**Hand-over after the customer visit: vertical slide stand for a miniature lathe**

The customer sells a bench lathe to model makers, who ask for a way to mill and drill without buying a second machine. The owner lifts the headstock off the lathe, fits the stand in its place and hangs the headstock on the stand. The work lies on the cross-slide. They expect to sell 1,000 a year.

**Given by the lathe**
- The headstock sits on an upright pin, 12.7 mm in diameter and 31 mm tall, in a hole 34 mm deep. A pointed screw 17.5 mm from the seat draws it down against a 45° wall in the pin's groove.
- A loose key, 4.76 mm wide, aligns it 13 mm to one side of the pin.
- The stand must fit this mount and offer the same one to the headstock.
- Some owners have a milling plate instead, with two 1/4-20 bolts 50.8 mm apart, before and behind the pin position.
- The headstock and motor weigh 5 kg. The spindle is 45 mm from the mounting face. Drilling pushes up with 150 N.

**Wanted**
- At least 130 mm of vertical travel; no taller than 440 mm; no heavier than 3.2 kg.
- Height readable to 0.001 in (0.0254 mm), with zero set anywhere. Lost motion at most 0.15 mm.
- At most 15 N at the hand to raise the headstock, which must stay where it is left.
- Height locked without tools, in under a quarter turn.
- Spindle upright, level or at any angle between, readable to 3°.
- Wear in the slide taken up by the owner with hand tools.
- Home workshop: oil and swarf.

Works cost should stay under 120 euros. The maker is a small machine shop with no foundry, 6,000 euros for tooling and one fitter for assembly.

The designer's answer:

**Where the load hangs**

The headstock weighs 50 N and a drill pushes it up with 150 N, 45 mm ahead of its mounting face. Whatever guides it sees a tipping moment as well as a lift, so I settle the guide first.

Two 16 mm steel rods with bushes would be cheap. Together they have about 6,400 mm⁴ of bending stiffness, and the owner cannot take up a worn bush. A dovetail bed, 42 mm wide and 17.5 mm thick, keeps about 9,400 mm⁴ even with a channel down its back for the feed screw, and a gib takes up its wear. I make it of steel. With the saddle 150 mm above the base, a moment of 9.5 Nm bends it by 9,500 × 150² / (2 × 210,000 × 9,400), about 0.05 mm. Aluminium would give three times that.

The bed could stand on top of the base or be screwed to its front. On top, the saddle's gib would meet the base 65 mm sooner, leaving 99 mm of travel at the same height. Winning back 130 mm takes the stand to about 427 mm, near the limit, and the bed would be held only by its 17.5 mm thick end. I overlap the two by 69 mm, so the saddle runs down in front of the base.

The base is a block of 50.8 × 76.2 × 127 mm with its rear top corner sloped off. In solid steel it would weigh 3.5 kg, over the limit for the whole stand. A hollow iron casting would be lighter, but it needs patterns and a foundry. Milled from aluminium bar it weighs 1.2 kg. It has the headstock's own mount underneath: a 12.7 mm bore, a keyway and a cone screw at 17.5 mm. The two 1/4-20 holes for the milling plate lie either side of the bore.

**Feeding, reading and staying put**

A rack and pinion would be quick. With a 12-tooth pinion of module 1, though, one turn moves 37.7 mm, so a thousandth of an inch is 0.13 mm on the rim of a 63.5 mm wheel, and the headstock falls when the hand lets go. A ball screw also runs back, and costs more.

I take a plain 3/8-20 screw. One turn is 1.27 mm, so 50 divisions on the dial give 0.0254 mm each. The lead angle is 2.7°, well below the friction angle of about 8°, so the thread holds the load. It is left-handed: clockwise from above feeds down.

The screw runs 71 mm behind the spindle. The saddle is 77 mm tall, and I count two thirds of that, 51 mm, as the arm of the couple on its ways. The 50 N headstock presses about 70 N on each end, and friction brings the lift to about 71 N. At 0.95 mm of torque arm in the thread and a 27 mm crank, that is under 3 N at the knob. Drilling at 150 N raises the screw load to about 210 N. Friction where the screw then pushes up on its bearing adds some 0.45 mm to the torque arm, so the knob takes 210 × 1.4 / 27, about 11 N.

The screw hangs from the handwheel. A needle thrust bearing under the hub carries the weight into a steel collar on the bed's top. A shoulder on the screw, with a bronze washer, carries drilling thrust up into the same collar: 210 N on 24 mm² is 9 MPa. The wheel's set screw bears on a notch that slopes 8°, so the hanging load wedges it tighter.

The dial must turn on its own for zeroing. It runs on the wheel's hub, and a small screw hooks under a lip inside it. A thumb nut on top of the wheel draws the lip up against the wheel. It needs no tool.

For the height lock I consider a screw that presses the gib, but that pushes the saddle sideways just before the cut. Instead, a second nut with a lever runs on the leadscrew above the saddle's nut. Swung round, it jams the pair on the thread and takes out the thread's play. Open, it stands 0.11 mm clear, held by a sprung ball, and meets the nut after 360 × 0.11 / 1.27 = 31°. The most thread play, 0.08 mm, adds 23°.

**Holding the headstock at any angle**

The saddle carries a pin like the lathe's. Its head is trapped between saddle and bed. It only has to pull, since the loose key does the aligning. Two crossed keyways set the spindle upright or level. Between them the key stays out and the owner reads a scale with a line every 2°.

The saddle is aluminium, hard anodised. On its left flank runs a gib with a 2° taper. Pushing it up 1 mm closes the gap by 0.035 mm, and a bent wire under a set screw holds it there.

The saddle's nut is brass. If it were bolted flat to the saddle, errors between collar and nut would bind the screw at the top of travel. Its pad therefore stands 0.5 mm off the saddle's ear on two aligning screws, and a cap screw draws it on to their points.

**Making 1,000 a year**

At this volume and tooling budget I mill and turn nearly everything from bar: open channels, stock drill sizes, round inside corners. The leadscrew's thread is rolled, because a 9.5 mm rod with 191 mm of thread bends away from a cutting tool. Nut and lever are tapped in time with each other, since the thread start sets the locking angle. Only the gib, the knob and its plug are moulded, in small simple tools without undercuts. Screws, washers, thrust bearing and ball are bought.

The fitter screws the bed to the base, pushes the pin through the saddle from behind and slides the saddle down the bed. Gib and wire go in from below. Spring and ball go into the nut. Nut and lever are threaded on the leadscrew and laid in the channel, and the nut is bolted loosely to the saddle. Bronze washer, collar and greased bearing follow. The knob's shaft is riveted into the wheel, then come plug, dial and thumb nut. The wheel is pressed down and its set screw tightened. Last, the nut is aligned with the saddle at the top of its travel, where the collar holds the screw truest.

**Against the brief**

- Travel: met, 164 mm against 130, from nut on base to lever on collar.
- Height: met, 396 mm against 440, to the top of the knob. Mass: met, 2.8 kg against 3.2.
- Lathe mount and milling plate: the layout is met, with a bore 34 mm deep, a pin 31 mm tall, keyways 13 mm off centre and bolt holes 50.8 mm apart. The bore is drawn at the lathe pin's own 12.7 mm, so its clearance after anodising must still be set. Drilling tips the base on its rear edge and pulls up to 150 × 150 / 38, about 590 N, on that pin; the cone screw's torque must be worked out for it. The cone screw may meet the pin's wall 1.17 mm off centre either way; to be checked on several lathes.
- Reading: met, 0.0254 mm a division, with zero set anywhere.
- Lost motion: 0.10 mm in the feed, the 0.08 mm of thread play plus 0.02 mm of end play, provided the threads are gauged and the wheel is set with care. The saddle can also rock: an oil film of 0.02 mm on each face gives about 0.06 mm of play fore and aft, which adds 2 × 0.06 × 71 / 77, about 0.11 mm, at the spindle. That breaks the 0.15 mm unless the gib is pushed up until no more than 0.025 mm of this play is left, so the total is to be tested with the gib snug.
- Raising force: under 3 N by the sum; to be tested at the top of travel, where a badly aligned nut would bind.
- Staying put: met by the lead angle; to be tested under milling vibration.
- Lock: contact comes by 54°; the swing to tighten it is to be tested. Each 0.01 mm of error in the jam faces moves contact by 2.8°.
- Angles: the lines are 2° apart, inside the 3° asked, but the stand has no pointer; how well the headstock's edge reads against them is to be tested, and a pointer added if it misses 3°. Between upright and level only friction holds the headstock; its grip must be worked out against the milling load.
- Slide wear: met by the gib, which can rise 7 mm and take up 0.24 mm with a hexagon key. Wear in the feed thread is not adjustable; past 0.15 mm of lost motion, nut and lever must be replaced as a pair.
- Works cost and tooling: not costed; parts and moulds must be priced before release. Bar stock, a plain screw, one loose key and only small moulds serve them.

Some weak spots stay open. The bed's screw holes leave 1.25 mm to the side of its neck, though 9.5 Nm puts only about 9 MPa on the section there. The aligning screws will mark the brass nut, and cone screws will mark the soft pin, which needs a harder steel if its wall wears. Nothing locates the bed on the base, so the fitter squares it. The screw has no seal against swarf, only its place behind the bed, so its life in a home workshop is to be tested; if swarf shortens it, a cover must be added.

design.py (build123d, millimetres) builds the pieces and their assembly, and ends with product, the parts list, where each made piece names the folder of its shop programs. Its other words: bodies: what moves as one, the first standing still; joins: how the copies of a body hold; joints: a tree, each at 0 in the pose drawn; after: joints that move first; holds_by: the pair that keeps a setting, or hand, or load; stops: copies that meet at the end of a range; couples: gears, screws, belts and cables; followers: pushed along until they touch; springs: their two ends; order: each copy with the way it comes from, and how far; show: about six seconds of the product at work; stands: false if it is held, hung or bolted down; mounted: what a wall, door or bench holds; comes_out: pulls right out; beside: lies by the product; part_of: the larger machine; carries: the load of its use; yearly: how many are made in a year; spec: the ratings, loads, sizes and flows of such a product.

FILE: design.py
"""Vertical milling column for a miniature lathe: dovetail bed, leadscrew feed, resettable dial."""
from math import cos, radians, sin, sqrt, tan

from build123d import *


INCH = 25.4
ON_FLOOR = (Align.CENTER, Align.CENTER, Align.MIN)
HANGING = (Align.CENTER, Align.CENTER, Align.MAX)
EDGE = 0.4  # chamfer of turned edges

# Unified threads: major diameter, pitch, tap drill
NO6_D, NO6_P, NO6_DRILL = 3.5, INCH / 32, 2.7  # 6-32 UNC
NO10_D, NO10_P, NO10_DRILL = 4.83, INCH / 32, 4.0  # 10-32 UNF
BOLT_D, BOLT_P, BOLT_DRILL = INCH / 4, INCH / 20, 5.1  # 1/4-20 UNC
CONE_D, CONE_P, CONE_DRILL = 7.94, INCH / 18, 6.6  # 5/16-18 UNC
LEAD_D, LEAD_P, LEAD_DRILL = INCH * 3 / 8, INCH / 20, 8.3  # 3/8-20 UN left-hand
THREAD_PLAY = 0.08  # the most that nut or lever may move along the leadscrew
NO10_CLEAR, NO6_CLEAR = 5.2, 3.7  # clearance holes
TAP_ROOM = 3  # drilled beyond a tap or reamer

# Bought inch screws (ASME B18), washers and thrust bearing
CAP_HEAD_D, CAP_KEY = 7.9, 3.97
FLAT_HEAD_D, FLAT_ANGLE, FLAT_KEY = 10.4, 82, 3.18
FLAT_HEAD_H = (FLAT_HEAD_D - NO10_D) / 2 / tan(radians(FLAT_ANGLE / 2))
SET_KEY, SET_POINT_D = 2.38, 2.6  # cup points are drawn flat
BED_SCREW_L, NUT_SCREW_L, FLAT_SCREW_L = INCH * 7 / 8, INCH * 5 / 8, INCH * 3 / 8
CUP_SCREW_L, ALIGN_SCREW_L, CONE_SCREW_L = INCH * 3 / 16, INCH / 4, INCH * 3 / 4
DIAL_SCREW_L, DIAL_SCREW_AF, DIAL_SCREW_HEAD = INCH / 2, INCH / 4, 2.2
NUT_WASHER = (5.2, 10.3, 1.0)  # bore, outside, thickness
SHOULDER_WASHER = (6.7, 12.7, 1.6)  # bronze, takes the drilling thrust
RACE, CAGE = (6.4, 17.45, 0.8), (6.4, 17.45, 2.0)

# The lathe's headstock mount, repeated under the base and on the saddle: 1/2 in pin, 3/16 in key
PIN_BORE, PIN_DRILL = INCH / 2, 12.4
KEYWAY_W, KEYWAY_DEPTH, KEYWAY_OFFSET = 4.82, 2.7, 13  # with room for the anodising
KEYWAY_PAST = 22  # from the pin to the centre of the round end
KEY_W, KEY_H, KEY_L = 4.76, 5, 72.5  # not square: it goes in only by its two ground sides
KEY_AT = (-45, 33, 0)

# Base
BASE_W, BASE_DEPTH, BASE_H = 2 * INCH, 3 * INCH, 5 * INCH
BASE_TOP, BASE_BACK, BASE_CHAMFER = 40, 93, 0.8
MOUNT_Y = BASE_DEPTH / 2
MOUNT_DEPTH = 34
BOLT_SPACING, BOLT_DEPTH = 2 * INCH, 14  # for a mill base
CONE_Z = 17.5
BASE_THREAD = 12.5
LABEL_W, LABEL_H, LABEL_T, LABEL_R, LABEL_Y, LABEL_Z = 42, 22, 0.2, 1, 40, 36

# Bed
BED_W, BED_T, BED_L, BED_Z = 42, 17.5, 282, 58
NECK_W, TIP_LAND, DOVETAIL, BED_CORNER_R = 30.5, 0.8, 55, 5
RELIEF_W, RELIEF_DEPTH = 28, 0.4
CHANNEL_W, CHANNEL_CHAMFER = 16, 2  # the chamfers let the locking lever swing
CHANNEL_END = BASE_H + 2 - BED_Z  # centre of its run-out: the bed is solid where it is bolted
SEAT_D = INCH * 3 / 4  # for the thrust collar
SCREW_Y = -3  # leadscrew axis, from the bed's back
BED_HOLES_X, BED_HOLES_Z = (-11.4, 11.4), (22, 63)
CBORE_D, CBORE_DEPTH = 8.3, 5.6
FLAT_SCREW_DROP, FLAT_SCREW_SUNK = 12.7, 0.1
SLOPE = tan(radians(DOVETAIL))
FLANK_X = BED_W / 2 + TIP_LAND / SLOPE  # where a flank meets the plane of the ways
FLANK_DEPTH = (FLANK_X - NECK_W / 2) * SLOPE
CSINK_D = FLAT_HEAD_D + 2 * FLAT_SCREW_SUNK * tan(radians(FLAT_ANGLE / 2))
BED_HOLES = [(x, z) for z in BED_HOLES_Z for x in BED_HOLES_X]
BED_TOP = BED_Z + BED_L

# Saddle: its origin is on the pin's axis, in the floor of the dovetail
SADDLE_W, SADDLE_H, SADDLE_Z = 69, 77, 174
WEB, JAW, SADDLE_CHAMFER = 11.5, 7.5, 0.6
EAR_T, EAR_DEPTH, JAW_LAND = INCH / 4, 20, 0.5
WAY_PLAY = 0.02  # oil film on each face
SCALE_R, SCALE_STEP, TICK_SHORT, TICK_LONG, TICK_DEPTH = 24.5, 2, 5, 9, 0.2
LONG_EVERY = 5
SADDLE_Y = -BED_T - WAY_PLAY
SOCKET_X = FLANK_X + 2 * WAY_PLAY
JAW_REACH = (JAW - JAW_LAND) / SLOPE
EAR_X = SADDLE_W / 2 - EAR_T
EAR_HOLE_Y, EAR_HOLE_Z, ALIGN_SPACING = SCREW_Y - SADDLE_Y, 25, 8
ALIGN_ZS = (EAR_HOLE_Z - ALIGN_SPACING, EAR_HOLE_Z + ALIGN_SPACING)

# Tapered gib and its lock wire
GIB_T, GIB_TAPER, GIB_GAP, DRAFT = 3, 2, 0.2, 1  # thickness along x at mid height
GIB_TAIL, GIB_SHORT = 13, 1  # stands out below the saddle, ends short of its top
WIRE_D, WIRE_BEND, WIRE_X, WIRE_Y, WIRE_DROP = 2.4, 2.5, -28.5, 3.7, 9  # the free length is the gib's take-up
WIRE_LONG, WIRE_SHORT, WIRE_HOLE, WIRE_HOLE_DEPTH = 27, 8.2, 2.6, 25
WIRE_SCREW_Z, WIRE_THREAD, WIRE_DRILLED = 7 - SADDLE_H / 2, 6.1, 7.4
WIRE_Z = -SADDLE_H / 2 - WIRE_DROP

# Pivot pin: lengths from the saddle's face; a slip fit, since it only pulls and the key aligns
PIN_D, PIN_OUT, PIN_CHAMFER, GROOVE_ROOT_D = PIN_BORE - 0.04, 31, 1, 8
PIN_HEAD_D, PIN_HEAD_H, PIN_SEAT_D, PIN_SEAT_DEPTH = 17, 3, 18, 2.8  # the head runs in the bed's relief
PIN_SEAT_Z = PIN_SEAT_DEPTH - WEB
RAMP_L = (PIN_D - GROOVE_ROOT_D) / 2
RAMP_Z = CONE_Z - RAMP_L / 2  # foot of the 45 degree wall, on whose middle a cone screw pulls
GROOVE = [(PIN_D, RAMP_Z + RAMP_L), (GROOVE_ROOT_D, RAMP_Z), (GROOVE_ROOT_D, 15), (PIN_D, 11.5)]
CONE_STROKE = (PIN_BORE - GROOVE_ROOT_D - EDGE) / 2 - (CONE_Z - RAMP_Z)  # to that wall of the lathe's pin

# Thrust collar: its origin is on the bed's top
FLANGE_D, FLANGE_H = 24.5, 5
COLLAR_D, COLLAR_L, RECESS_D, RECESS_DEPTH, JOURNAL_BORE = SEAT_D - 0.05, 22, 18, 3.3, INCH / 4
SKIRT_D, SKIRT_DEPTH = 13.2, 5  # round the turning washer, so that the lever stops on the fixed rim
UNDERCUT_D, UNDERCUT_W = COLLAR_D - 0.6, 2
RACE_Z = BED_TOP + FLANGE_H - RECESS_DEPTH

# Handwheel: its origin is the foot of the hub, with the knob toward +x
WHEEL_D, WHEEL_T, WHEEL_EDGE_R, WHEEL_ANGLE, CRANK_R = 2.5 * INCH, 4, 1.2, 133, 27
HUB_H = 17.5
HUB_BORE = 17.5  # the dial's bore
JOURNAL_FLAT, HUB_SCREW_Z, NOTCH_ANGLE = 2.7, 9.8, 8  # the set screw's point, on a flat that slopes
HUB_SCREW = Plane(Pos(0, -JOURNAL_FLAT, HUB_SCREW_Z) * Rot(X=90 + NOTCH_ANGLE))
HUB_D = HUB_BORE - 0.08
WHEEL_H = HUB_H + WHEEL_T
HUB_Z = RACE_Z + 2 * RACE[2] + CAGE[2]

# Resettable dial and its thumb nut; their knurled grips are drawn plain
BAND_D, BAND_H, WAIST_D, GRIP_D, GRIP_H = 23.5, 5, 21.5, 28, 6
DIVISIONS, LINE_DEPTH, LINE_SHORT, LINE_LONG = 50, 0.2, 3, 4.5  # 60 degree vees
LIP_D, LIP_T, HOOK_D, HOOK_W, ACCESS_D = 20, 1.5, 23, 2.5, 5.1
THUMB_R, THUMB_D, THUMB_H, STEM_D, STEM_H = 8, 15, 7.5, 10, 4
HUB_FLAT = THUMB_R - DIAL_SCREW_AF / 2 - 0.05  # the hexagon cannot turn between it and the dial's groove
HEEL_X, HEEL_Z = 6, HUB_H - LIP_T  # a ledge inside the screw: the head bridges from it to the dial's lip

# Knob, its shaft and plug
KNOB_D, KNOB_H, KNOB_FOOT_D = 15.5, 29, 9.4
KNOB_WAIST_D, KNOB_WAIST_Z, KNOB_BELLY_Z = 10.5, 8, 18.5
KNOB_BORE, KNOB_SEAT_D, KNOB_SEAT_Z, KNOB_ROOM_D, KNOB_PLAY = 6.8, 9.2, 12.5, 10.6, 0.2
PLUG_SEAT_D, PLUG_T, PLUG_PLAY = 12, 2.5, 0.1  # solvent cemented
SHAFT_HOLE, SHAFT_TIGHT, SHAFT_HEAD_D, SHAFT_HEAD_H = 5, 0.02, 8.6, 2
RIVET_D = 6.6  # pressed down to its shoulder, the shaft is riveted flush under the wheel
SHAFT_SEAT_D, SHAFT_D = SHAFT_HOLE + SHAFT_TIGHT, KNOB_BORE - KNOB_PLAY
SHAFT_NECK = KNOB_SEAT_Z + 2 * KNOB_PLAY

# Leadscrew, hidden behind the bed
END_PLAY, JOURNAL_D, LEAD_CHAMFER = 0.02, JOURNAL_BORE - 0.03, 0.9
NOTCH_DROP = 3.2  # floor of a whistle notch: a pull on the leadscrew wedges its slope under the set screw
LAND_L = 2  # plain between the rolled thread and the shoulder
LEAD_Z = BASE_H + 1
SHOULDER_Z = BED_TOP - COLLAR_L + SKIRT_DEPTH - END_PLAY - SHOULDER_WASHER[2]
THREAD_L = SHOULDER_Z - LEAD_Z - LAND_L
LEAD_L = HUB_Z + WHEEL_H - EDGE - LEAD_Z
NOTCH_Y, NOTCH_Z = NOTCH_DROP * tan(radians(NOTCH_ANGLE)) - JOURNAL_FLAT, HUB_Z + HUB_SCREW_Z - NOTCH_DROP - LEAD_Z

# Saddle nut and locking lever: their origins are on the leadscrew's axis
BARREL_R, NUT_H, NUT_BACK, ARM_T, CORNER_R, INSIDE_R = 7.2, 22, 12, 6.5, 1.5, 3.5
ALIGN_GAP = 0.5  # between pad and ear, so that the aligning screws can set the nut either way
PAD_X, PAD_T, PAD_FRONT = EAR_X - ALIGN_GAP, 9, -5.5  # the cap screw draws it on to their points
LEVER_T, LEVER_L, LEVER_W, LEVER_HUB_R, LEVER_END_R = 4.76, 23, 6, 7.6, 5.5  # a thin jam nut
LEVER_FREE, LEVER_GAP = 45, 0.11  # angle and height over the nut in the detent; both threads are timed
LEVER_SWING = 360 * LEVER_GAP / LEAD_P  # until it meets the nut; the thread's play adds 23 degrees at most
BALL_D, DETENT_R, DIMPLE_D, POCKET_D, POCKET_DEPTH = 3, 7.15, 2, 3.1, 10.5  # under the lever's hub
SPRING_D, SPRING_WIRE, SPRING_COILS, SPRING_FREE = 2.8, 0.45, 11, 11.2
NUT_Z = SADDLE_Z + EAR_HOLE_Z - NUT_H / 2
LEVER_Z = NUT_Z + NUT_H + LEVER_GAP
POCKET_AT = Vector(DETENT_R, 0).rotate(Axis.Z, LEVER_FREE)
DIMPLE_AT = Vector(DETENT_R, 0)
BALL_Z = LEVER_Z - sqrt(BALL_D**2 - DIMPLE_D**2) / 2
SPRING_Z = NUT_Z + NUT_H - POCKET_DEPTH
SPRING_L = BALL_Z - BALL_D / 2 - SPRING_Z
TRAVEL = (BASE_H - NUT_Z, BED_TOP - COLLAR_L - LEVER_Z - LEVER_T)


def gib_back(z):
    """x of the saddle's tapered flank in the floor of the dovetail."""
    return -SOCKET_X - GIB_T + z * tan(radians(GIB_TAPER))


def turned(*profile):
    """A solid of revolution from (diameter, z) corners."""
    with BuildPart() as part:
        with BuildSketch(Plane.XZ):
            Polygon(*[(d / 2, z) for d, z in profile], align=None)
        revolve()
    return part.part


def tapped(d, drill, depth, drilled=None):
    """A blind tapped hole at each current location."""
    Hole(d / 2, depth)
    Hole(drill / 2, drilled or depth + TAP_ROOM)


def base_outline():
    with BuildSketch(Plane.YZ) as outline:
        Polygon((0, 0), (BASE_DEPTH, 0), (BASE_DEPTH, BASE_BACK), (BASE_TOP, BASE_H), (0, BASE_H), align=None)
    return outline.sketch


def make_base():
    with BuildPart() as base:
        extrude(base_outline(), BASE_W / 2, both=True)
        chamfer(base.faces().filter_by(Axis.X).edges(), BASE_CHAMFER)
        with Locations(Plane.XZ), Locations(*[(x, BED_Z + z) for x, z in BED_HOLES]):
            tapped(NO10_D, NO10_DRILL, BASE_THREAD)
        with Locations((0, MOUNT_Y)):
            Hole(PIN_BORE / 2, MOUNT_DEPTH)
            Cone(PIN_BORE / 2 + EDGE, PIN_BORE / 2, EDGE, align=ON_FLOOR, mode=Mode.SUBTRACT)
            Hole(PIN_DRILL / 2, MOUNT_DEPTH + TAP_ROOM)
            with GridLocations(0, BOLT_SPACING, 1, 2):
                tapped(BOLT_D, BOLT_DRILL, BOLT_DEPTH)
        with BuildSketch():  # keyway for the whole key, open to the back
            SlotCenterPoint((KEYWAY_OFFSET, BASE_DEPTH), (KEYWAY_OFFSET, BASE_DEPTH - KEY_L), KEYWAY_W)
        extrude(amount=KEYWAY_DEPTH, mode=Mode.SUBTRACT)
        with Locations(Plane.YZ.offset(-BASE_W / 2)), Locations((MOUNT_Y, CONE_Z)):
            Hole(CONE_D / 2, BASE_W / 2)
    return base.part


def make_label():
    with BuildPart() as label:
        with BuildSketch():
            RectangleRounded(LABEL_W, LABEL_H, LABEL_R)
        extrude(amount=LABEL_T)
    return label.part


def bed_outline():
    with BuildSketch(Plane.XZ) as outline:
        Rectangle(BED_W, BED_L, align=(Align.CENTER, Align.MIN))
        fillet(outline.vertices().group_by(Axis.Y)[-1], BED_CORNER_R)
    return outline.sketch


def groove_in_bed(width, z, edge=0):
    """A round-bottomed groove from the bed's top down to z, where it runs out."""
    end = Plane.XY.offset(z)
    with BuildPart() as groove:
        with BuildSketch(end, mode=Mode.PRIVATE) as section:
            SlotCenterPoint((0, 0), (0, SCREW_Y), width)
            if edge:
                Trapezoid(width + 2 * edge, edge, 45, rotation=180, align=(Align.CENTER, Align.MIN))
        half = split(section.sketch, Plane.YZ, mode=Mode.PRIVATE)
        extrude(section.sketch, BED_L - z)
        revolve(half.faces(), Axis(end.origin, end.y_dir), 180)
    return groove.part


def make_bed():
    with BuildPart() as bed:
        with BuildSketch():
            Polygon((0, -BED_T), (BED_W / 2, -BED_T), (BED_W / 2, TIP_LAND - BED_T),
                    (NECK_W / 2, FLANK_DEPTH - BED_T), (NECK_W / 2, 0), (0, 0), align=None)
            mirror(about=Plane.YZ)
            with Locations((0, -BED_T)):
                Rectangle(RELIEF_W, 2 * RELIEF_DEPTH, mode=Mode.SUBTRACT)
        extrude(amount=BED_L)
        extrude(bed_outline(), BED_T, mode=Mode.INTERSECT)
        add(groove_in_bed(CHANNEL_W, CHANNEL_END, CHANNEL_CHAMFER), mode=Mode.SUBTRACT)
        add(groove_in_bed(SEAT_D, BED_L - COLLAR_L), mode=Mode.SUBTRACT)
        with Locations(Plane.XZ.offset(BED_T)), Locations(*BED_HOLES):
            CounterBoreHole(NO10_CLEAR / 2, CBORE_D / 2, CBORE_DEPTH)
        with Locations(Plane.XZ.offset(BED_T - RELIEF_DEPTH)), Locations((0, BED_L - FLAT_SCREW_DROP)):
            CounterSinkHole(NO10_CLEAR / 2, CSINK_D / 2, counter_sink_angle=FLAT_ANGLE)
    return bed.part


def make_saddle():
    face = Plane.XZ.offset(WEB)
    with BuildPart() as saddle:
        with BuildSketch():
            Polygon((-SADDLE_W / 2, -WEB), (SADDLE_W / 2, -WEB), (SADDLE_W / 2, EAR_DEPTH),
                    (EAR_X, EAR_DEPTH), (EAR_X, JAW), (-SADDLE_W / 2, JAW), align=None)
        extrude(amount=SADDLE_H / 2, both=True)
        chamfer(saddle.faces().sort_by(Axis.Y)[0].edges(), SADDLE_CHAMFER)
        for z in (-SADDLE_H / 2, SADDLE_H / 2):  # dovetail, tapered on the gib's side
            with BuildSketch(Plane.XY.offset(z)):
                left, right = gib_back(z) + JAW_REACH, SOCKET_X - JAW_REACH
                Polygon((gib_back(z), 0), (SOCKET_X, 0), (right, JAW - JAW_LAND), (right, JAW),
                        (left, JAW), (left, JAW - JAW_LAND), align=None)
        loft(ruled=True, mode=Mode.SUBTRACT)
        with BuildSketch(face):  # keyways for an upright and a level spindle
            SlotCenterPoint((KEYWAY_OFFSET, SADDLE_H / 2), (KEYWAY_OFFSET, -KEYWAY_PAST), KEYWAY_W)
            SlotCenterPoint((-SADDLE_W / 2, KEYWAY_OFFSET), (KEYWAY_PAST, KEYWAY_OFFSET), KEYWAY_W)
        extrude(amount=-KEYWAY_DEPTH, mode=Mode.SUBTRACT)
        with Locations(Plane.ZX):
            CounterBoreHole(PIN_BORE / 2, PIN_SEAT_D / 2, PIN_SEAT_DEPTH)
        with Locations(Plane.ZX.offset(-PIN_SEAT_DEPTH)):
            CounterSinkHole(PIN_BORE / 2, PIN_BORE / 2 + EDGE, counter_sink_angle=90)
        with Locations(Plane.YZ.offset(SADDLE_W / 2)):
            with Locations((EAR_HOLE_Y, EAR_HOLE_Z)):
                Hole(NO10_CLEAR / 2, EAR_T)
            with Locations(*[(EAR_HOLE_Y, z) for z in ALIGN_ZS]):
                Hole(NO10_D / 2, EAR_T)
        with Locations((WIRE_X, WIRE_Y, -SADDLE_H / 2)):
            Hole(WIRE_HOLE / 2, WIRE_HOLE_DEPTH)
        with Locations(Plane.YZ.offset(-SADDLE_W / 2)), Locations((WIRE_Y, WIRE_SCREW_Z)):
            tapped(NO10_D, NO10_DRILL, WIRE_THREAD, WIRE_DRILLED)
        with BuildSketch(Plane.YZ.offset(SCALE_R), mode=Mode.PRIVATE) as vee:  # angle scale
            Polygon((-WEB, -TICK_DEPTH), (TICK_DEPTH - WEB, 0), (-WEB, TICK_DEPTH), align=None)
        short, long = (extrude(vee.sketch, length, mode=Mode.PRIVATE) for length in (TICK_SHORT, TICK_LONG))
        add([(short if k % LONG_EVERY else long).rotate(Axis.Y, k * SCALE_STEP) for k in range(360 // SCALE_STEP)],
            mode=Mode.SUBTRACT)
    return saddle.part


def make_gib():
    flank = Vector(cos(radians(DOVETAIL)), sin(radians(DOVETAIL)))
    taper = Vector(0, 0, 1).rotate(Axis.Y, GIB_TAPER)
    with BuildPart() as gib:
        with BuildSketch(Plane.YZ.offset(JAW / SLOPE - SOCKET_X)), Locations((GIB_GAP, -SADDLE_H / 2 - GIB_TAIL)):
            Rectangle(JAW - GIB_GAP, SADDLE_H + GIB_TAIL - GIB_SHORT, align=Align.MIN)
        extrude(amount=-JAW - GIB_T, taper=DRAFT)
        split(bisect_by=Plane((-SOCKET_X, 0, 0), z_dir=flank.cross(Vector(0, 0, 1))), keep=Keep.BOTTOM)
        split(bisect_by=Plane((gib_back(0), 0, 0), z_dir=flank.cross(taper)), keep=Keep.TOP)
        with Locations(Plane.YZ.offset(WIRE_X)), Locations((WIRE_Y, WIRE_Z)):
            Hole(WIRE_HOLE / 2)
    return gib.part


def make_gib_lock():
    with BuildPart() as lock:
        with BuildLine(Plane.XZ):
            FilletPolyline((0, WIRE_LONG), (0, 0), (WIRE_SHORT, 0), radius=WIRE_BEND)
        with BuildSketch(Plane.XY.offset(WIRE_LONG)):
            Circle(WIRE_D / 2)
        sweep()
    return lock.part


def make_pivot_pin():
    with BuildPart() as pin:
        add(turned((0, PIN_OUT), (PIN_D, PIN_OUT), *GROOVE, (PIN_D, PIN_SEAT_Z), (0, PIN_SEAT_Z)))
        chamfer(pin.edges().sort_by(Axis.Z)[-1], PIN_CHAMFER)
        with Locations((0, 0, PIN_SEAT_Z)):
            Cylinder(PIN_HEAD_D / 2, PIN_HEAD_H, align=HANGING)
        chamfer(pin.edges().sort_by(Axis.Z)[0], EDGE)
    return pin.part


def make_head_key():
    with BuildPart() as key:
        Box(KEY_W, KEY_L, KEY_H, align=ON_FLOOR)
    return key.part


def make_leadscrew():
    with BuildPart() as screw:
        Cylinder(LEAD_D / 2, THREAD_L + LAND_L, align=ON_FLOOR)
        chamfer(screw.edges().sort_by(Axis.Z)[0], LEAD_CHAMFER)
        chamfer(screw.edges().sort_by(Axis.Z)[-1], EDGE)
        Cylinder(JOURNAL_D / 2, LEAD_L, align=ON_FLOOR)
        chamfer(screw.edges().sort_by(Axis.Z)[-1], EDGE)
        with BuildSketch(Plane.YZ), Locations((NOTCH_Y, NOTCH_Z)):
            Polygon((0, 0), (-JOURNAL_D, JOURNAL_D / tan(radians(NOTCH_ANGLE))), (-JOURNAL_D, 0), align=None)
        extrude(amount=JOURNAL_D, both=True, mode=Mode.SUBTRACT)
    return screw.part

def make_thrust_collar():
    with BuildPart() as collar:
        Cylinder(FLANGE_D / 2, FLANGE_H, align=ON_FLOOR)
        Cylinder(COLLAR_D / 2, COLLAR_L, align=HANGING)
        rims = collar.edges().sort_by(Axis.Z)
        chamfer([rims[0], rims[-1]], EDGE)
        add(make_ring(UNDERCUT_D, FLANGE_D, -UNDERCUT_W), mode=Mode.SUBTRACT)
        with Locations((0, 0, FLANGE_H)):
            CounterBoreHole(JOURNAL_BORE / 2, RECESS_D / 2, RECESS_DEPTH)
        with Locations((0, 0, -COLLAR_L)):
            Hole(SKIRT_D / 2, SKIRT_DEPTH)
        with Locations(Plane.XZ.offset(COLLAR_D / 2)), Locations((0, -FLAT_SCREW_DROP)):
            Hole(NO10_D / 2, COLLAR_D / 2)
        with BuildSketch(Plane.XY.offset(FLANGE_H)), Locations((0, -FLANGE_D / 2)):  # the dial's index line
            RegularPolygon(LINE_DEPTH, 3, rotation=90)
        extrude(amount=-LINE_SHORT, mode=Mode.SUBTRACT)
    return collar.part


def make_handwheel():
    with BuildPart() as wheel:
        with Locations((0, 0, HUB_H)):
            Cylinder(WHEEL_D / 2, WHEEL_T, align=ON_FLOOR)
        fillet(wheel.edges().filter_by(GeomType.CIRCLE), WHEEL_EDGE_R)
        Cylinder(HUB_D / 2, HUB_H, align=ON_FLOOR)
        chamfer(wheel.edges().sort_by(Axis.Z)[0], EDGE)
        for x, height in ((HUB_FLAT, HEEL_Z), (HEEL_X, HUB_H)):
            with Locations((-x - HUB_D / 2, 0)):
                Box(HUB_D, HUB_D, height, align=ON_FLOOR, mode=Mode.SUBTRACT)
        for x, d in ((0, JOURNAL_BORE), (-THUMB_R, NO6_CLEAR)):
            with Locations((x, 0)):
                Hole(d / 2)
        with Locations(Plane((CRANK_R, 0, HUB_H), z_dir=(0, 0, -1))):
            CounterSinkHole(SHAFT_HOLE / 2, RIVET_D / 2, counter_sink_angle=90)
        with Locations(HUB_SCREW.offset(HUB_D / 2 - JOURNAL_FLAT)):
            Hole(NO10_D / 2, HUB_D / 2)
    return wheel.part


def make_dial():
    grip, lip = HUB_H - GRIP_H, HUB_H - LIP_T
    with BuildPart() as dial:
        add(turned((HUB_BORE, 0), (BAND_D, 0), (BAND_D, BAND_H), (WAIST_D, BAND_H + (BAND_D - WAIST_D) / 2),
                   (WAIST_D, grip), (GRIP_D, grip), (GRIP_D, HUB_H), (LIP_D, HUB_H), (LIP_D, lip),
                   (HOOK_D, lip), (HOOK_D, lip - HOOK_W), (HUB_BORE, lip - HOOK_W)))
        for count, length in ((DIVISIONS, LINE_SHORT), (DIVISIONS // LONG_EVERY, LINE_LONG)):
            with BuildSketch(), PolarLocations(BAND_D / 2, count):
                RegularPolygon(LINE_DEPTH, 3, rotation=180)
            extrude(amount=length, mode=Mode.SUBTRACT)
        with Locations(HUB_SCREW.offset(WAIST_D / 2 - JOURNAL_FLAT)):  # passes the set screw
            Hole(ACCESS_D / 2, WAIST_D / 2)
    return dial.part


def make_thumb_nut():
    with BuildPart() as nut:
        with Locations((0, 0, STEM_H)):
            Cylinder(THUMB_D / 2, THUMB_H - STEM_H, align=ON_FLOOR)
        chamfer(nut.edges().filter_by(GeomType.CIRCLE), EDGE)
        Cylinder(STEM_D / 2, STEM_H, align=ON_FLOOR)
        Hole(NO6_D / 2)
    return nut.part


def make_knob():
    lean = 2 * tan(radians(DRAFT))
    ledge = KNOB_H - PLUG_T
    return turned((KNOB_BORE, 0), (KNOB_FOOT_D, 0), (KNOB_WAIST_D, KNOB_WAIST_Z),
                  (KNOB_D - lean * (KNOB_H - KNOB_BELLY_Z), KNOB_BELLY_Z), (KNOB_D, KNOB_H),
                  (PLUG_SEAT_D, KNOB_H), (PLUG_SEAT_D, ledge), (KNOB_ROOM_D, ledge),
                  (KNOB_ROOM_D - lean * (ledge - KNOB_BELLY_Z), KNOB_BELLY_Z), (KNOB_SEAT_D, KNOB_SEAT_Z),
                  (KNOB_BORE + lean * KNOB_SEAT_Z / 2, KNOB_SEAT_Z))


def make_knob_plug():
    with BuildPart() as plug:
        Cylinder((PLUG_SEAT_D - PLUG_PLAY) / 2, PLUG_T, align=HANGING)
        chamfer(plug.edges().sort_by(Axis.Z)[0], EDGE)
    return plug.part


def make_knob_shaft():
    with BuildPart() as shaft:
        Cylinder(SHAFT_SEAT_D / 2, WHEEL_T, align=HANGING)
        Cylinder(SHAFT_D / 2, SHAFT_NECK, align=ON_FLOOR)
        with Locations((0, 0, SHAFT_NECK)):
            Cylinder(SHAFT_HEAD_D / 2, SHAFT_HEAD_H, align=ON_FLOOR)
        with Locations((0, 0, -WHEEL_T)):
            Cone(RIVET_D / 2, 0, RIVET_D / 2, align=ON_FLOOR)
    return shaft.part


def nut_outline():
    arm = NUT_BACK - ARM_T
    with BuildSketch() as outline:
        Polygon((-BARREL_R, 0), (BARREL_R, 0), (BARREL_R, arm), (PAD_X - PAD_T, arm), (PAD_X - PAD_T, PAD_FRONT),
                (PAD_X, PAD_FRONT), (PAD_X, NUT_BACK), (-BARREL_R, NUT_BACK), align=None)
        *_, inside, back = outline.vertices().group_by(Axis.Y)
        fillet(inside + back, INSIDE_R)
        fillet(outline.vertices().group_by(Axis.Y)[0], CORNER_R)
        Circle(BARREL_R)
    return outline.sketch


def make_saddle_nut():
    with BuildPart() as nut:
        extrude(nut_outline(), NUT_H)
        Hole(LEAD_D / 2)
        with Locations(POCKET_AT + (0, 0, NUT_H)):
            Hole(POCKET_D / 2, POCKET_DEPTH)
        with Locations(Plane.YZ.offset(PAD_X)), Locations((0, NUT_H / 2)):
            Hole(NO10_D / 2, PAD_T + INSIDE_R)
    return nut.part


def lever_outline():
    with BuildSketch() as outline:
        Circle(LEVER_HUB_R)
        Rectangle(LEVER_L, LEVER_W, align=(Align.MIN, Align.CENTER))
        with Locations((LEVER_L, 0)):
            Circle(LEVER_END_R)
        fillet(outline.vertices().filter_by_position(Axis.X, 0, LEVER_L), INSIDE_R)
    return outline.sketch


def make_locking_lever():
    with BuildPart() as lever:
        extrude(lever_outline(), LEVER_T)
        Hole(LEAD_D / 2)
        with Locations(DIMPLE_AT):
            Cone(DIMPLE_D / 2, 0, DIMPLE_D / 2, align=ON_FLOOR, mode=Mode.SUBTRACT)
    return lever.part


def socketed(blank, key, top, depth):
    """A screw blank with a hexagon socket in its top."""
    with BuildPart() as screw:
        add(blank)
        with BuildSketch(Plane.XY.offset(top)):
            RegularPolygon(key / 2, 6, major_radius=False)
        extrude(amount=-depth, mode=Mode.SUBTRACT)
    return screw.part


def make_cap_screw(length):
    blank = turned((0, -length), (NO10_D, -length), (NO10_D, 0), (CAP_HEAD_D, 0),
                   (CAP_HEAD_D, NO10_D - EDGE), (CAP_HEAD_D - 2 * EDGE, NO10_D), (0, NO10_D))
    return socketed(blank, CAP_KEY, NO10_D, NO10_D / 2)


def make_flat_head_screw():
    blank = turned((0, -FLAT_SCREW_L), (NO10_D, -FLAT_SCREW_L), (NO10_D, -FLAT_HEAD_H), (FLAT_HEAD_D, 0), (0, 0))
    return socketed(blank, FLAT_KEY, 0, NO10_D / 2)


def make_set_screw(length, d=NO10_D, point=SET_POINT_D, key=SET_KEY):
    blank = turned((0, -length), (point, -length), (d, (d - point) / 2 - length), (d, 0), (0, 0))
    return socketed(blank, key, 0, d / 2)


def make_dial_screw():
    with BuildPart() as screw:
        with BuildSketch():
            RegularPolygon(DIAL_SCREW_AF / 2, 6, major_radius=False, rotation=30)
        extrude(amount=DIAL_SCREW_HEAD)
        Cylinder(NO6_D / 2, DIAL_SCREW_L, align=HANGING)
    return screw.part


def make_ring(bore, outside, height):
    return turned((bore, 0), (outside, 0), (outside, height), (bore, height))


if __name__ == "__main__":
    on_saddle = Pos(0, SADDLE_Y, SADDLE_Z)
    on_axis = Pos(0, SCREW_Y, 0)
    on_wheel = on_axis * Pos(Z=HUB_Z) * Rot(Z=WHEEL_ANGLE)
    on_crank = on_wheel * Pos(CRANK_R, 0, WHEEL_H)
    on_detent = on_axis * Pos(POCKET_AT)
    from_front, from_left, from_right = Rot(X=90), Rot(Y=-90), Rot(Y=90)
    bed_screw, race = make_cap_screw(BED_SCREW_L), make_ring(*RACE)
    cup_screw, align_screw = make_set_screw(CUP_SCREW_L), make_set_screw(ALIGN_SCREW_L)
    cone_screw = make_set_screw(CONE_SCREW_L, CONE_D, EDGE, CAP_KEY)
    assembly = Compound(children=[
        Location() * make_base(),  # Base-1
        Pos(-BASE_W / 2, MOUNT_Y, CONE_Z) * from_left * cone_screw,  # Cone screw-1
        Pos(-BASE_W / 2, LABEL_Y, LABEL_Z) * from_left * Rot(Z=90) * make_label(),  # Label-1
        Pos(Z=BED_Z) * make_bed(),  # Bed-1
        *[Pos(x, CBORE_DEPTH - BED_T, BED_Z + z) * from_front * bed_screw for x, z in BED_HOLES],  # Bed screw
        on_saddle * make_saddle(),  # Saddle-1
        on_saddle * Pos(Y=-WEB) * from_front * make_pivot_pin(),  # Pivot pin-1
        on_saddle * make_gib(),  # Gib-1
        on_saddle * Pos(WIRE_X, WIRE_Y, WIRE_Z) * make_gib_lock(),  # Gib lock-1
        on_saddle * Pos(WIRE_X - WIRE_D / 2 - CUP_SCREW_L, WIRE_Y, WIRE_SCREW_Z) * from_left * cup_screw,  # Set screw-1
        on_axis * Pos(Z=NUT_Z) * make_saddle_nut(),  # Saddle nut-1
        on_saddle * Pos(SADDLE_W / 2, EAR_HOLE_Y, EAR_HOLE_Z) * from_right * make_ring(*NUT_WASHER),  # Washer-1
        on_saddle * Pos(SADDLE_W / 2 + NUT_WASHER[2], EAR_HOLE_Y, EAR_HOLE_Z) * from_right * make_cap_screw(NUT_SCREW_L),  # Nut screw-1
        *[on_saddle * Pos(PAD_X + ALIGN_SCREW_L, EAR_HOLE_Y, z) * from_right * align_screw for z in ALIGN_ZS],  # Aligning screw
        on_detent * Pos(Z=SPRING_Z) * make_ring(SPRING_D - 2 * SPRING_WIRE, SPRING_D, SPRING_L),  # Detent spring-1
        on_detent * Pos(Z=BALL_Z) * Sphere(BALL_D / 2),  # Detent ball-1
        on_axis * Pos(Z=LEVER_Z) * Rot(Z=LEVER_FREE) * make_locking_lever(),  # Locking lever-1
        on_axis * Pos(Z=LEAD_Z) * Rot(Z=WHEEL_ANGLE) * make_leadscrew(),  # Leadscrew-1
        on_axis * Pos(Z=SHOULDER_Z) * make_ring(*SHOULDER_WASHER),  # Shoulder washer-1
        on_axis * Pos(Z=BED_TOP) * make_thrust_collar(),  # Thrust collar-1
        Pos(0, RELIEF_DEPTH + FLAT_SCREW_SUNK - BED_T, BED_TOP - FLAT_SCREW_DROP) * from_front * make_flat_head_screw(),  # Collar screw-1
        *[on_axis * Pos(Z=z) * race for z in (RACE_Z, HUB_Z - RACE[2])],  # Thrust washer
        on_axis * Pos(Z=RACE_Z + RACE[2]) * make_ring(*CAGE),  # Needle cage-1
        on_wheel * make_handwheel(),  # Handwheel-1
        on_wheel * HUB_SCREW.offset(CUP_SCREW_L).location * cup_screw,  # Set screw-2
        on_wheel * make_dial(),  # Dial-1
        on_wheel * Pos(-THUMB_R, 0, HUB_H - LIP_T) * Rot(X=180) * make_dial_screw(),  # Dial screw-1
        on_wheel * Pos(-THUMB_R, 0, WHEEL_H) * make_thumb_nut(),  # Thumb nut-1
        on_crank * make_knob_shaft(),  # Knob shaft-1
        on_crank * Pos(Z=KNOB_PLAY) * make_knob(),  # Knob-1
        on_crank * Pos(Z=KNOB_PLAY + KNOB_H) * make_knob_plug(),  # Knob plug-1
        Pos(KEY_AT) * make_head_key(),  # Head key-1
    ])


def made(folder, material, finish, **more):
    return {"folder": folder, "material": material, "finish": finish, **more}


def thread(male, d, pitch, z0, z1):
    return [{"male": male, "d": d, "pitch": pitch, "from": [0, 0, z0], "to": [0, 0, z1]}]


def bought(name, finish="steel", **more):
    return {"bought": name, "material": "steel", "finish": finish, **more}


def bought_screw(name, length, d=NO10_D, pitch=NO10_P, head=0):
    return bought(name, "blackened steel", threads=thread(True, d, pitch, -head, -length))


def on_wheel_top(r):
    return [r * cos(radians(WHEEL_ANGLE)), SCREW_Y + r * sin(radians(WHEEL_ANGLE)), HUB_Z + WHEEL_H]


ALUMINIUM, STEEL, BRASS = "aluminium 6061-T6", "free-cutting steel 11SMnPb30", "brass C360"
C45, MILD_STEEL = "steel C45", "mild steel S235"
UP, DOWN, LEFT, RIGHT, FRONT, BACK = [0, 0, 1], [0, 0, -1], [-1, 0, 0], [1, 0, 0], [0, -1, 0], [0, 1, 0]
TO_KNOB = Vector(1, 0).rotate(Axis.Z, WHEEL_ANGLE)
DETENT_XY = [POCKET_AT.X, SCREW_Y + POCKET_AT.Y]
FEED = LEAD_P / 360
SPINDLE_Y = SADDLE_Y - WEB - 45  # axis of the lathe's headstock

product = {
    "name": "Vertical milling column",
    "yearly": 1000,
    "part_of": "miniature lathe",
    "pieces": {
        "Base": made("base", ALUMINIUM, "black anodised"),
        "Label": made("label", "PET", "white plastic"),
        "Bed": made("bed", STEEL, "steel"),
        "Saddle": made("saddle", ALUMINIUM, "black anodised"),
        "Pivot pin": made("pivot_pin", STEEL, "steel"),
        "Head key": made("head_key", C45, "steel"),
        "Gib": made("gib", "acetal (POM)", "black plastic"),  # a filled bearing grade
        "Gib lock": made("gib_lock", MILD_STEEL, "zinc steel"),
        # the threads of nut, lever and leadscrew are left-handed
        "Saddle nut": made("saddle_nut", BRASS, "brass", threads=thread(False, LEAD_D, LEAD_P, 0, NUT_H)),
        "Locking lever": made("locking_lever", BRASS, "brass", threads=thread(False, LEAD_D, LEAD_P, 0, LEVER_T)),
        "Detent spring": made("detent_spring", "spring steel", "steel"),
        "Leadscrew": made("leadscrew", C45, "steel", threads=thread(True, LEAD_D, LEAD_P, 0, THREAD_L)),
        "Thrust collar": made("thrust_collar", STEEL, "blackened steel"),
        "Handwheel": made("handwheel", ALUMINIUM, "aluminium"),
        "Dial": made("dial", ALUMINIUM, "black anodised"),
        "Thumb nut": made("thumb_nut", ALUMINIUM, "aluminium"),
        "Knob shaft": made("knob_shaft", MILD_STEEL, "steel", set=True),
        "Knob": made("knob", "ABS", "black plastic"),
        "Knob plug": made("knob_plug", "ABS", "black plastic"),
        "Bed screw": bought_screw("socket cap screw 10-32 x 7/8 in", BED_SCREW_L),
        "Nut screw": bought_screw("socket cap screw 10-32 x 5/8 in", NUT_SCREW_L),
        "Collar screw": bought_screw("countersunk socket screw 10-32 x 3/8 in", FLAT_SCREW_L, head=FLAT_HEAD_H),
        "Set screw": bought_screw("cup-point socket set screw 10-32 x 3/16 in", CUP_SCREW_L),
        "Aligning screw": bought_screw("flat-point socket set screw 10-32 x 1/4 in", ALIGN_SCREW_L),
        "Cone screw": bought_screw("cone-point socket set screw 5/16-18 x 3/4 in", CONE_SCREW_L - CONE_D / 2, CONE_D, CONE_P),
        "Dial screw": bought_screw("hexagon head machine screw 6-32 x 1/2 in", DIAL_SCREW_L, NO6_D, NO6_P),
        "Washer": bought("plain washer No. 10, type B narrow"),
        "Shoulder washer": bought("oiled bronze thrust washer 1/4 x 1/2 x 1/16 in", "bronze", material="sintered bronze"),
        "Thrust washer": bought("hardened thrust washer TRA-411"),
        "Needle cage": bought("needle thrust bearing cage NTA-411"),  # rolls between the two hardened washers
        "Detent ball": {"bought": f"BALL {BALL_D}"},
    },
    "bodies": {
        "frame": ["Base-1"],
        "wheel": ["Leadscrew-1", "Shoulder washer-1", "Thrust washer-2", "Handwheel-1", "Set screw-2",
                  "Dial screw-1", "Knob shaft-1"],
        "knob": ["Knob-1", "Knob plug-1"],
        "dial": ["Dial-1"],
        "thumb nut": ["Thumb nut-1"],
        # the pin is meant to float until a headstock is clamped on it, and the gib slides while it is set
        "saddle": ["Saddle-1", "Pivot pin-1", "Gib-1", "Gib lock-1", "Set screw-1", "Saddle nut-1", "Washer-1",
                   "Nut screw-1", "Aligning screw-1", "Aligning screw-2", "Detent spring-1"],
        "lever": ["Locking lever-1"],
        "ball": ["Detent ball-1"],
        "cone screw": ["Cone screw-1"],
    },
    "joins": [
        ["Label-1", "Base-1", "glue"],  # self-adhesive
        ["Knob shaft-1", "Handwheel-1", "stake"],
        ["Knob plug-1", "Knob-1", "glue"],
    ],
    "joints": [
        {"name": "crank", "type": "hinge", "on": "frame", "moves": "wheel", "at": on_wheel_top(0), "axis": UP,
         "range": [end / FEED for end in TRAVEL]},
        {"name": "lift", "type": "slide", "on": "frame", "moves": "saddle", "at": [0, SADDLE_Y, SADDLE_Z], "axis": UP,
         "range": TRAVEL},
        {"name": "knob", "type": "hinge", "on": "wheel", "moves": "knob", "at": on_wheel_top(CRANK_R), "axis": UP},
        {"name": "dial clamp", "type": "screw", "on": "wheel", "moves": "thumb nut", "at": on_wheel_top(-THUMB_R),
         "axis": UP, "pitch": NO6_P, "range": [0, 10 * 360], "comes_out": True},
        {"name": "zero", "type": "hinge", "on": "wheel", "moves": "dial", "at": on_wheel_top(0), "axis": UP,
         "after": {"dial clamp": 90}, "holds_by": ["Dial screw-1", "Dial-1"]},
        # the lever's thread runs on the leadscrew; the ball holds it open, friction on the nut shut
        {"name": "lock", "type": "screw", "on": "saddle", "moves": "lever", "at": [0, SCREW_Y, LEVER_Z], "axis": UP,
         "pitch": -LEAD_P, "range": [0, LEVER_SWING], "holds_by": ["Detent ball-1", "Locking lever-1"]},
        # inward it stops on the lathe's pin, which is not drawn
        {"name": "mount clamp", "type": "screw", "on": "frame", "moves": "cone screw", "at": [0, MOUNT_Y, CONE_Z],
         "axis": RIGHT, "pitch": CONE_P, "range": [-360 * CONE_SCREW_L / CONE_P, 360 * CONE_STROKE / CONE_P],
         "comes_out": True},
        {"name": "detent", "type": "slide", "on": "saddle", "moves": "ball", "at": [*DETENT_XY, BALL_Z], "axis": UP,
         "range": [LEVER_Z - BALL_Z - BALL_D / 2 - FEED * LEVER_SWING, 0]},
    ],
    "couples": [{"follows": "lift", "drive": "crank", "ratio": FEED, "left": True, "between": [nut, "Leadscrew-1"]}
                for nut in ("Saddle nut-1", "Locking lever-1")],
    "followers": [{"joint": "detent", "between": ["Detent ball-1", "Locking lever-1"], "toward": 1}],
    "springs": [{"copy": "Detent spring-1", "from": ["saddle", [*DETENT_XY, SPRING_Z]],
                 "to": ["ball", [*DETENT_XY, SPRING_Z + SPRING_L]]}],
    "stops": [
        {"joint": "lift", "at": TRAVEL[0], "between": ["Saddle nut-1", "Base-1"]},
        {"joint": "lift", "at": TRAVEL[1], "between": ["Locking lever-1", "Thrust collar-1"]},
        {"joint": "lock", "at": LEVER_SWING, "between": ["Locking lever-1", "Saddle nut-1"]},
    ],

    "order": [
        {"put": ["Base-1"]},
        {"put": ["Cone screw-1"], "from": LEFT, "travel": 25},
        {"put": ["Bed-1"], "from": FRONT, "travel": 20},
        {"put": [f"Bed screw-{k}" for k in (1, 2, 3, 4)], "from": FRONT, "travel": 35},
        {"group": "saddle", "steps": [{"put": ["Saddle-1"]}, {"put": ["Pivot pin-1"], "from": BACK, "travel": 65}]},
        {"put": ["@saddle"], "from": UP, "travel": 215},
        {"group": "gib", "steps": [{"put": ["Gib-1"]}, {"put": ["Gib lock-1"], "from": LEFT, "travel": 10}]},
        {"put": ["@gib"], "from": DOWN, "travel": 90},
        {"put": ["Set screw-1"], "from": LEFT, "travel": 10},
        {"group": "drive", "steps": [
            {"put": ["Saddle nut-1"]},
            {"put": ["Detent spring-1"], "from": UP, "travel": 15},
            {"put": ["Detent ball-1"], "from": UP, "travel": 10},
            {"put": ["Locking lever-1"], "from": UP, "travel": 10},
            {"put": ["Leadscrew-1"], "from": UP, "travel": 95}]},
        {"put": ["@drive"], "from": BACK, "travel": 30},
        {"put": ["Aligning screw-1", "Aligning screw-2", "Washer-1"], "from": RIGHT, "travel": 10},
        {"put": ["Nut screw-1"], "from": RIGHT, "travel": 20},
        {"put": ["Shoulder washer-1"], "from": UP, "travel": 55},
        {"put": ["Thrust collar-1"], "from": UP, "travel": 55},
        {"put": ["Collar screw-1"], "from": FRONT, "travel": 15},
        {"put": ["Thrust washer-1"], "from": UP, "travel": 30},
        {"put": ["Needle cage-1"], "from": UP, "travel": 30},
        {"put": ["Thrust washer-2"], "from": UP, "travel": 30},
        {"group": "dial", "steps": [{"put": ["Dial-1"]}, {"put": ["Dial screw-1"], "path": [TO_KNOB * 4, [0, 0, 10]]}]},
        {"group": "handwheel", "steps": [
            {"put": ["Handwheel-1"]},
            {"put": ["Knob-1"], "from": UP, "travel": 10},
            {"put": ["Knob shaft-1"], "from": UP, "travel": 40},
            {"put": ["Knob plug-1"], "from": UP, "travel": 10},
            {"put": ["@dial"], "from": DOWN, "travel": 35},
            {"put": ["Thumb nut-1"], "from": UP, "travel": 15}]},
        {"put": ["@handwheel"], "from": UP, "travel": 30},
        {"put": ["Set screw-2"], "from": HUB_SCREW.z_dir.rotate(Axis.Z, WHEEL_ANGLE), "travel": 35},
        {"put": ["Label-1"], "from": LEFT, "travel": 10},
        {"put": ["Head key-1"], "from": UP, "travel": 10},
    ],
    "show": [
        {"move": {"crank": 360}, "seconds": 0.8, "steady": True},
        {"move": {"crank": 60 * 360}, "seconds": 2},
        {"move": {"dial clamp": 120}, "seconds": 0.3},
        {"move": {"zero": 108}, "seconds": 0.5},
        {"move": {"dial clamp": 0}, "seconds": 0.3},
        {"move": {"crank": -20 * 360}, "seconds": 2},
        {"move": {"lock": LEVER_SWING}, "seconds": 0.5},
    ],
    "stands": False,  # in use the base is clamped to the lathe; loose, it stands only on a level bench
    "mounted": ["Base-1"],
    "beside": ["Head key-1"],
    "carries": [{"on": ["Saddle-1"], "newtons": 50}],  # the headstock bears on the saddle's face; the loose pin only pulls
    "spec": {
        "work": [{"drive": "crank", "by": "hand", "out": "lift", "travel": 130, "newtons": 150}],
        "loads": [{"on": "Saddle-1", "newtons": 150, "way": UP, "at": [0, SPINDLE_Y, SADDLE_Z]},  # drilling thrust
                  {"on": "Pivot pin-1", "newtons": 50, "way": DOWN}],  # the headstock, hung on before it is clamped
        "size": [None, None, 396], "grams": 2800, "mates": [["Base-1", "1/4-20"]],
    },
}
